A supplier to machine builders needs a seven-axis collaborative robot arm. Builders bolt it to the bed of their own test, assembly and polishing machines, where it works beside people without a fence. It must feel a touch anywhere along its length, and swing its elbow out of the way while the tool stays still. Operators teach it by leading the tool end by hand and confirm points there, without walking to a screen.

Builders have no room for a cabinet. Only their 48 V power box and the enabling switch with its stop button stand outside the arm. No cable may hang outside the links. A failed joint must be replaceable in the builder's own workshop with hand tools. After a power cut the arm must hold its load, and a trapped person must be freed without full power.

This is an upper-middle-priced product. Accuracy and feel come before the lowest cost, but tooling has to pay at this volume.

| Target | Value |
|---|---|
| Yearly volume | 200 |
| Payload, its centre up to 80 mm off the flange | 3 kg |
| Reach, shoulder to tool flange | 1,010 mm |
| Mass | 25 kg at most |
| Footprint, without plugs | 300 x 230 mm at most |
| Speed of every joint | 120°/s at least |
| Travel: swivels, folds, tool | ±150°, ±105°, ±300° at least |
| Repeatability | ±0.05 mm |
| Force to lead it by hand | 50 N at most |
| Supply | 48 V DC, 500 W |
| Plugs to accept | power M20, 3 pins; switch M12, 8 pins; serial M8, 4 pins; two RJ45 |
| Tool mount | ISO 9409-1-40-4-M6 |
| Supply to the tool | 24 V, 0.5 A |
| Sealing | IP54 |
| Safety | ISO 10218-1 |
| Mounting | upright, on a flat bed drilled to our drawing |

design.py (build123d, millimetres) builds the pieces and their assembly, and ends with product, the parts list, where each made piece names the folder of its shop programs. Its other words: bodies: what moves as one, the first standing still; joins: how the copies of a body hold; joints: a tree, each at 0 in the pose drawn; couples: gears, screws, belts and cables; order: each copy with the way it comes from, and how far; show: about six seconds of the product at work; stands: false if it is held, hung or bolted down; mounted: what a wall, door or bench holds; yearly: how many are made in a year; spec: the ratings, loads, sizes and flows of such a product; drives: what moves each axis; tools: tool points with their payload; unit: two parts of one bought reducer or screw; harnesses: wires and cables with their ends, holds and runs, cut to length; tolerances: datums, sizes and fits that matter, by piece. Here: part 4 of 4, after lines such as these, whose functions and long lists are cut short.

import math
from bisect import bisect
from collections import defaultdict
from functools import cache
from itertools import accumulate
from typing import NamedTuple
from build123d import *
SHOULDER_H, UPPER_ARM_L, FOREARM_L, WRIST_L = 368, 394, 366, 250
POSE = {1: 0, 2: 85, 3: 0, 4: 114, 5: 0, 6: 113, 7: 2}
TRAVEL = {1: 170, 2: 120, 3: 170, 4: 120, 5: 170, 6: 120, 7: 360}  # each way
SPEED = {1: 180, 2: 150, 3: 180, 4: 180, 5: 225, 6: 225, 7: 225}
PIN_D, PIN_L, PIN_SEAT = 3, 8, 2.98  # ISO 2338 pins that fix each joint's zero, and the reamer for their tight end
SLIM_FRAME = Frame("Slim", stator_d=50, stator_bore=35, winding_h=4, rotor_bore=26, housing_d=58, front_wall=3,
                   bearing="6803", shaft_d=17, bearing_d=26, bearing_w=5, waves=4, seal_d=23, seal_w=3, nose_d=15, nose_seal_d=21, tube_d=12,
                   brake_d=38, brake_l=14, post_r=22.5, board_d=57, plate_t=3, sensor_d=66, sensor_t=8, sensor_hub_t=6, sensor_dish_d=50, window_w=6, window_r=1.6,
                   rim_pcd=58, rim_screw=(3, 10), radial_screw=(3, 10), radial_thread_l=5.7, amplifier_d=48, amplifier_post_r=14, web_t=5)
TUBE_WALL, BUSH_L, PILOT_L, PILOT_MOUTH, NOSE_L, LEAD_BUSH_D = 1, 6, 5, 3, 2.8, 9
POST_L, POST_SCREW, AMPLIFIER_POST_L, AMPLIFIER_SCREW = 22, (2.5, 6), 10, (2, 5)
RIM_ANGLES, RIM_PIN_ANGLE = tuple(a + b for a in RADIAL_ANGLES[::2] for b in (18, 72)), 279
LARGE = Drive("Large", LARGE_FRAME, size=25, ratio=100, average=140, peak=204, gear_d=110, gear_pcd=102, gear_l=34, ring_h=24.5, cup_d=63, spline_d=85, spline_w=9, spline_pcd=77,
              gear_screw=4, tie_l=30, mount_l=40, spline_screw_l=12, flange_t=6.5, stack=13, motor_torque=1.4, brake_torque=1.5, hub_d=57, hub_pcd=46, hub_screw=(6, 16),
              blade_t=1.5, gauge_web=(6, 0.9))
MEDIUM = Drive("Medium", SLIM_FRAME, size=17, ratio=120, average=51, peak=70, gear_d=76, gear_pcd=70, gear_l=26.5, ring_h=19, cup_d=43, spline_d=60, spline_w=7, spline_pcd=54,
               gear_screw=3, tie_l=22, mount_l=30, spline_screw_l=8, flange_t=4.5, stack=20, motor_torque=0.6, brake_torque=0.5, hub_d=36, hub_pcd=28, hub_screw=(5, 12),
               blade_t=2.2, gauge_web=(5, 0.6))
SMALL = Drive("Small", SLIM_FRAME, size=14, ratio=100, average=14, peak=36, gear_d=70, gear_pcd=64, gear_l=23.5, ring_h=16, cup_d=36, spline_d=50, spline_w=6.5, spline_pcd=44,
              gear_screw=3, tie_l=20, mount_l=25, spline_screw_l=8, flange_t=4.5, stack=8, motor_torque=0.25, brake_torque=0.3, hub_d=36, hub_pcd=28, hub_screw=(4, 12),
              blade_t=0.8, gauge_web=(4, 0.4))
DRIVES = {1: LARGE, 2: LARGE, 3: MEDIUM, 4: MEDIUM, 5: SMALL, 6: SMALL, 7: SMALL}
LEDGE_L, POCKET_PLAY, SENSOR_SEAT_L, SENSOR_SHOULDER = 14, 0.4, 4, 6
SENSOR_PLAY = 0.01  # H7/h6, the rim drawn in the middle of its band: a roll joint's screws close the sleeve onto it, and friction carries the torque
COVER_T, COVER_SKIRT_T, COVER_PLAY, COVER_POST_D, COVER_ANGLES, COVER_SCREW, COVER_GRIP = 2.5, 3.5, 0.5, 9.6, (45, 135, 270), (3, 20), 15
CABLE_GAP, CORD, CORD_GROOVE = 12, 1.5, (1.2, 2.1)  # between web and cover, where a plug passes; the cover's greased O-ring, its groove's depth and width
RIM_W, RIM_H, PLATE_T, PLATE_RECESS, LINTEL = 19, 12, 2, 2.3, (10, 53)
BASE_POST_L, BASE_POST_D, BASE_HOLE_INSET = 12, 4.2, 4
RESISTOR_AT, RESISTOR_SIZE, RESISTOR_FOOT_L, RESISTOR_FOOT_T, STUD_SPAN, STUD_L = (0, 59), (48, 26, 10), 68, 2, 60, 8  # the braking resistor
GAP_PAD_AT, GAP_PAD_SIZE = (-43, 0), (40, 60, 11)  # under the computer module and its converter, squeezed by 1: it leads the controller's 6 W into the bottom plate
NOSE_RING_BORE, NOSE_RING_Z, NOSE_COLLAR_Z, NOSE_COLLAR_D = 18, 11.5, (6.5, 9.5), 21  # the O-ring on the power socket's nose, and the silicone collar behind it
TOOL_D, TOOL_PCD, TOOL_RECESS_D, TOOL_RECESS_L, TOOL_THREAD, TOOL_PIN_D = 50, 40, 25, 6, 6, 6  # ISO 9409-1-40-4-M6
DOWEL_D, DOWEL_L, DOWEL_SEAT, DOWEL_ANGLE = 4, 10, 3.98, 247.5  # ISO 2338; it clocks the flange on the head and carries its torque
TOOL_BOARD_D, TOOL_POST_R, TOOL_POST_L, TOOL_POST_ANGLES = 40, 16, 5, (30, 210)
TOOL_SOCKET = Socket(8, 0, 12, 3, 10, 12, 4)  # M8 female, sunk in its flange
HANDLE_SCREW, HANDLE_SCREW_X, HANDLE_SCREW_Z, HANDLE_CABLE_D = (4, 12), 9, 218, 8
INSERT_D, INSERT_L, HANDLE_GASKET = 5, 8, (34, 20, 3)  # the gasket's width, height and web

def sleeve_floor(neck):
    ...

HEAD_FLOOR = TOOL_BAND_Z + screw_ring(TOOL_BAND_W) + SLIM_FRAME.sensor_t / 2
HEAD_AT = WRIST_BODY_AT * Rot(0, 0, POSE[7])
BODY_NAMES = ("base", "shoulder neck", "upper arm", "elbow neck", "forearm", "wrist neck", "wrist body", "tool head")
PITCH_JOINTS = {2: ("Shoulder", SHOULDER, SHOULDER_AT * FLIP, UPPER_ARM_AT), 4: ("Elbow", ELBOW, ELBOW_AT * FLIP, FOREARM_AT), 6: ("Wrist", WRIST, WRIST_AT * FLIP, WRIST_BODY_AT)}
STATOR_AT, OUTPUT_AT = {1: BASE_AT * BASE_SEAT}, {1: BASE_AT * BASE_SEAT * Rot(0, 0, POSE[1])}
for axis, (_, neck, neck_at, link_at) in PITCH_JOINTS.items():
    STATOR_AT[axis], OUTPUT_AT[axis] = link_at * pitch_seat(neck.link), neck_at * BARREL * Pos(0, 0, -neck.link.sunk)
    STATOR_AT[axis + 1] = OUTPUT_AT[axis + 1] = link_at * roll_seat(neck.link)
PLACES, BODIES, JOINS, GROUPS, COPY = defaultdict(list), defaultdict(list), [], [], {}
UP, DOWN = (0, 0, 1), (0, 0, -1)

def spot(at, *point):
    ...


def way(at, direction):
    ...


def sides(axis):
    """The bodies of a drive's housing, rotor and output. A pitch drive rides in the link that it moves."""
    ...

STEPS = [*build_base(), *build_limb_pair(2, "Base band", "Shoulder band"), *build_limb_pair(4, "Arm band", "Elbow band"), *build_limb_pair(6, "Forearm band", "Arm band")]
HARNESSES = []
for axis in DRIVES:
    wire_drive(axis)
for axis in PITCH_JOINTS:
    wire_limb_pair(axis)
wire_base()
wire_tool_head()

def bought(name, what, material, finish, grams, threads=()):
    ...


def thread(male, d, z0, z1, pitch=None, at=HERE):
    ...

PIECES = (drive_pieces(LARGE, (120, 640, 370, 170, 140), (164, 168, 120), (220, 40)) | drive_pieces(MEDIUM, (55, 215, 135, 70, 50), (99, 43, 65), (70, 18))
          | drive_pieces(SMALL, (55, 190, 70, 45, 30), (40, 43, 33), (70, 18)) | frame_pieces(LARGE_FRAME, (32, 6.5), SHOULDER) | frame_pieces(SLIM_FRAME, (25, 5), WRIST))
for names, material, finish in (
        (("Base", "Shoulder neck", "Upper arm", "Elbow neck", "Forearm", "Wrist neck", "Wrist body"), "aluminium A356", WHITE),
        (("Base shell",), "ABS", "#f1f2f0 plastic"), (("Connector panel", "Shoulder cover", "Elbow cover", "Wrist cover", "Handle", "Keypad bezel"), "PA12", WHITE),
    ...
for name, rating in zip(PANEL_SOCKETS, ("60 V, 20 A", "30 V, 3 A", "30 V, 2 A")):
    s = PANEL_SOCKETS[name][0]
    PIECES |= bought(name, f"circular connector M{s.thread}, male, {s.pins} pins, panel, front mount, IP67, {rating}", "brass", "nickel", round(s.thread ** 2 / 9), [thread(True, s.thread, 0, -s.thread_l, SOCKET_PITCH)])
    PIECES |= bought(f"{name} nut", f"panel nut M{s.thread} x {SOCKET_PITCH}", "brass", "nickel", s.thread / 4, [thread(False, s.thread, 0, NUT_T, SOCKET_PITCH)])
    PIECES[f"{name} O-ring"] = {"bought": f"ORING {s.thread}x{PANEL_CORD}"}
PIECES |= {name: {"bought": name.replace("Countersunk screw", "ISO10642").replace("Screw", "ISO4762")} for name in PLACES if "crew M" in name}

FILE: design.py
PIECES |= ({"Pin": {"bought": f"ISO2338 {PIN_D}x{PIN_L}"}, "Insert": {"bought": f"INSERT M{HANDLE_SCREW[0]}x{INSERT_L}"}, "Sealing washer": {"bought": f"NYLON M{COVER_SCREW[0]}"},
            "Dowel": {"bought": f"ISO2338 {DOWEL_D}x{DOWEL_L}"}, "Nut M3": {"bought": "ISO4032 M3"}, "Power socket seal": {"bought": f"ORING {NOSE_RING_BORE}x{CORD}"}}
           | bought("Braking resistor", "flat aluminium-housed wirewound resistor with leads, 4.7 ohm, 50 W", "aluminium", "aluminium", 35)
           | bought("Gap pad", "soft thermal gap pad {} x {} x {}, 3 W/m K, insulating, adhesive on one face".format(*GAP_PAD_SIZE), "silicone", "grey rubber", 75)
           | bought("Power socket collar", f"square-section ring {NOSE_RING_BORE} x {NOSE_COLLAR_D} x 3, sold with the M20 connector", "silicone", "#b3261e rubber", 0.3)
           | bought("Clinch stud", f"flush clinch stud M3 x {STUD_L}", "steel", "zinc steel", 0.5, [thread(True, 3, PLATE_T, STUD_L)])
           | bought("Tool socket", "sealed screw-in M8 socket without nut, female, 4 pins, 30 V, 3 A", "brass", "nickel", 6, [thread(True, TOOL_SOCKET.thread, 0, -TOOL_SOCKET.thread_l)])
           | bought("Board post", f"male-female hexagon standoff M2.5 x {POST_L} + 7.5", "brass", "brass", 3, [thread(True, 2.5, 0, -7.5), thread(False, 2.5, POST_L, POST_L - 6)])
           | bought("Short post", f"male-female hexagon standoff M2 x {AMPLIFIER_POST_L} + 3", "brass", "brass", 1, [thread(True, 2, 0, -3), thread(False, 2, AMPLIFIER_POST_L, AMPLIFIER_POST_L - 5)])
           | bought("Tool post", f"male-female hexagon standoff M2 x {TOOL_POST_L} + 3", "brass", "brass", 0.5, [thread(True, 2, 0, -3), thread(False, 2, TOOL_POST_L, 1)])
           | bought("Base post", f"blind clinch standoff M3 x {BASE_POST_L}, barrel {BASE_POST_D}", "steel", "zinc steel", 1.1, [thread(False, 3, BASE_POST_L, BASE_POST_L - 5)])
           | bought("Lead bush", f"nylon cable bush {LEAD_BUSH_D} x 3", "PA6", "black plastic", 0.06)
           | bought("Encoder reader", "magnetic encoder read head, off-axis, SPI, 3.3 V, with a turn counter that runs on a backup supply", "epoxy", "black plastic", 0.2)
           | bought("Strain gauge", "foil strain gauge, shear half bridge, 1000 ohm, with ribbon", "polyimide", "#c8862a plastic", 0.05)
           | bought("Network jack", "RJ45 socket, Cat5e, with solder tails", "PC", "#e4e0d2 plastic", 5))


def pose(seconds, *angles):
    return {"move": {f"axis {axis}": angle - POSE[axis] for axis, angle in zip(POSE, angles)}, "seconds": seconds}


def hinge(name, on, moves, axis):
    return {"name": name, "type": "hinge", "on": on, "moves": moves, "at": spot(STATOR_AT[axis], 0, 0, 0), "axis": way(STATOR_AT[axis], UP)}


def rim_fit(d, z, band):
    """A sensor's rim or the sleeve round it, by a point between two screws."""
    return {"features": [{"at": spot(Rot(0, 0, RIM_ANGLES[0]), d / 2, 0, z), "size": band}]}


TOLERANCES = ({f"{drive.name} torque sensor": rim_fit(drive.frame.sensor_d - SENSOR_PLAY, drive.frame.sensor_t / 2, "js6") for drive in (LARGE, MEDIUM, SMALL)}
              | {f"{name} neck": rim_fit(neck.roll.frame.sensor_d, sleeve_floor(neck) + SENSOR_SEAT_L, "H7") for name, neck, _, _ in PITCH_JOINTS.values()}
              | {"Tool head": rim_fit(SLIM_FRAME.sensor_d, HEAD_FLOOR - SENSOR_SEAT_L, "H7")})

product = {
    "name": "Seven-axis collaborative robot arm, 3 kg",
    "yearly": 200,
    "pieces": PIECES,
    "bodies": BODIES,
    "joins": JOINS,
    "tolerances": TOLERANCES,
    # each range ends at the controller's limit, read by the absolute encoder, and not at a stop
    "joints": [*[hinge(f"axis {k}", *BODY_NAMES[k - 1:k + 1], k) | {"range": [-TRAVEL[k] - POSE[k], TRAVEL[k] - POSE[k]]} for k in DRIVES],
               *[hinge(f"motor {k}", *sides(k)[:2], k) for k in DRIVES]],
    "couples": [{"follows": f"motor {k}", "drive": f"axis {k}", "ratio": (DRIVES[k].ratio + 1) * (1 if k % 2 else -1), "between": [COPY[k, "wave generator"], COPY[k, "circular spline" if k % 2 else "flexspline"]], "unit": True}
                for k in DRIVES],
    "drives": [{"joint": f"axis {k}", "by": [COPY[k, "stator"], COPY[k, "rotor"]], "rated": drive.rated, "peak": drive.peak, "speed": SPEED[k], "brake": True} for k, drive in DRIVES.items()],
    "tools": [{"on": "Tool flange-1", "at": spot(HEAD_AT, 0, 0, WRIST_L), "payload_kg": 3}],
    "harnesses": HARNESSES,
    "order": GROUPS + STEPS,
    "show": [pose(1.6, 0, 10, 0, 60, 0, 60, 0),
             pose(1.0, -60, 42, 0, 76, 0, 62, 90),
             pose(0.8, -45, 15, -35, 75, 10, 92, 45),
             pose(1.2, 75, 15, 35, 75, -10, 92, -120),
             pose(1.0, 112, 42, 0, 76, 0, 62, -180),
             pose(1.4, 20, -15, 0, 80, 85, 55, 0)],
    "stands": False,
    "mounted": ["Base-1"],  # by the user's four M8 bolts and two dowels
    "spec": {"grams": 22000, "volts": 48, "watts": 500, "ip": 54, "mates": [["Tool flange-1", f"PCD {TOOL_PCD}"]]},
}
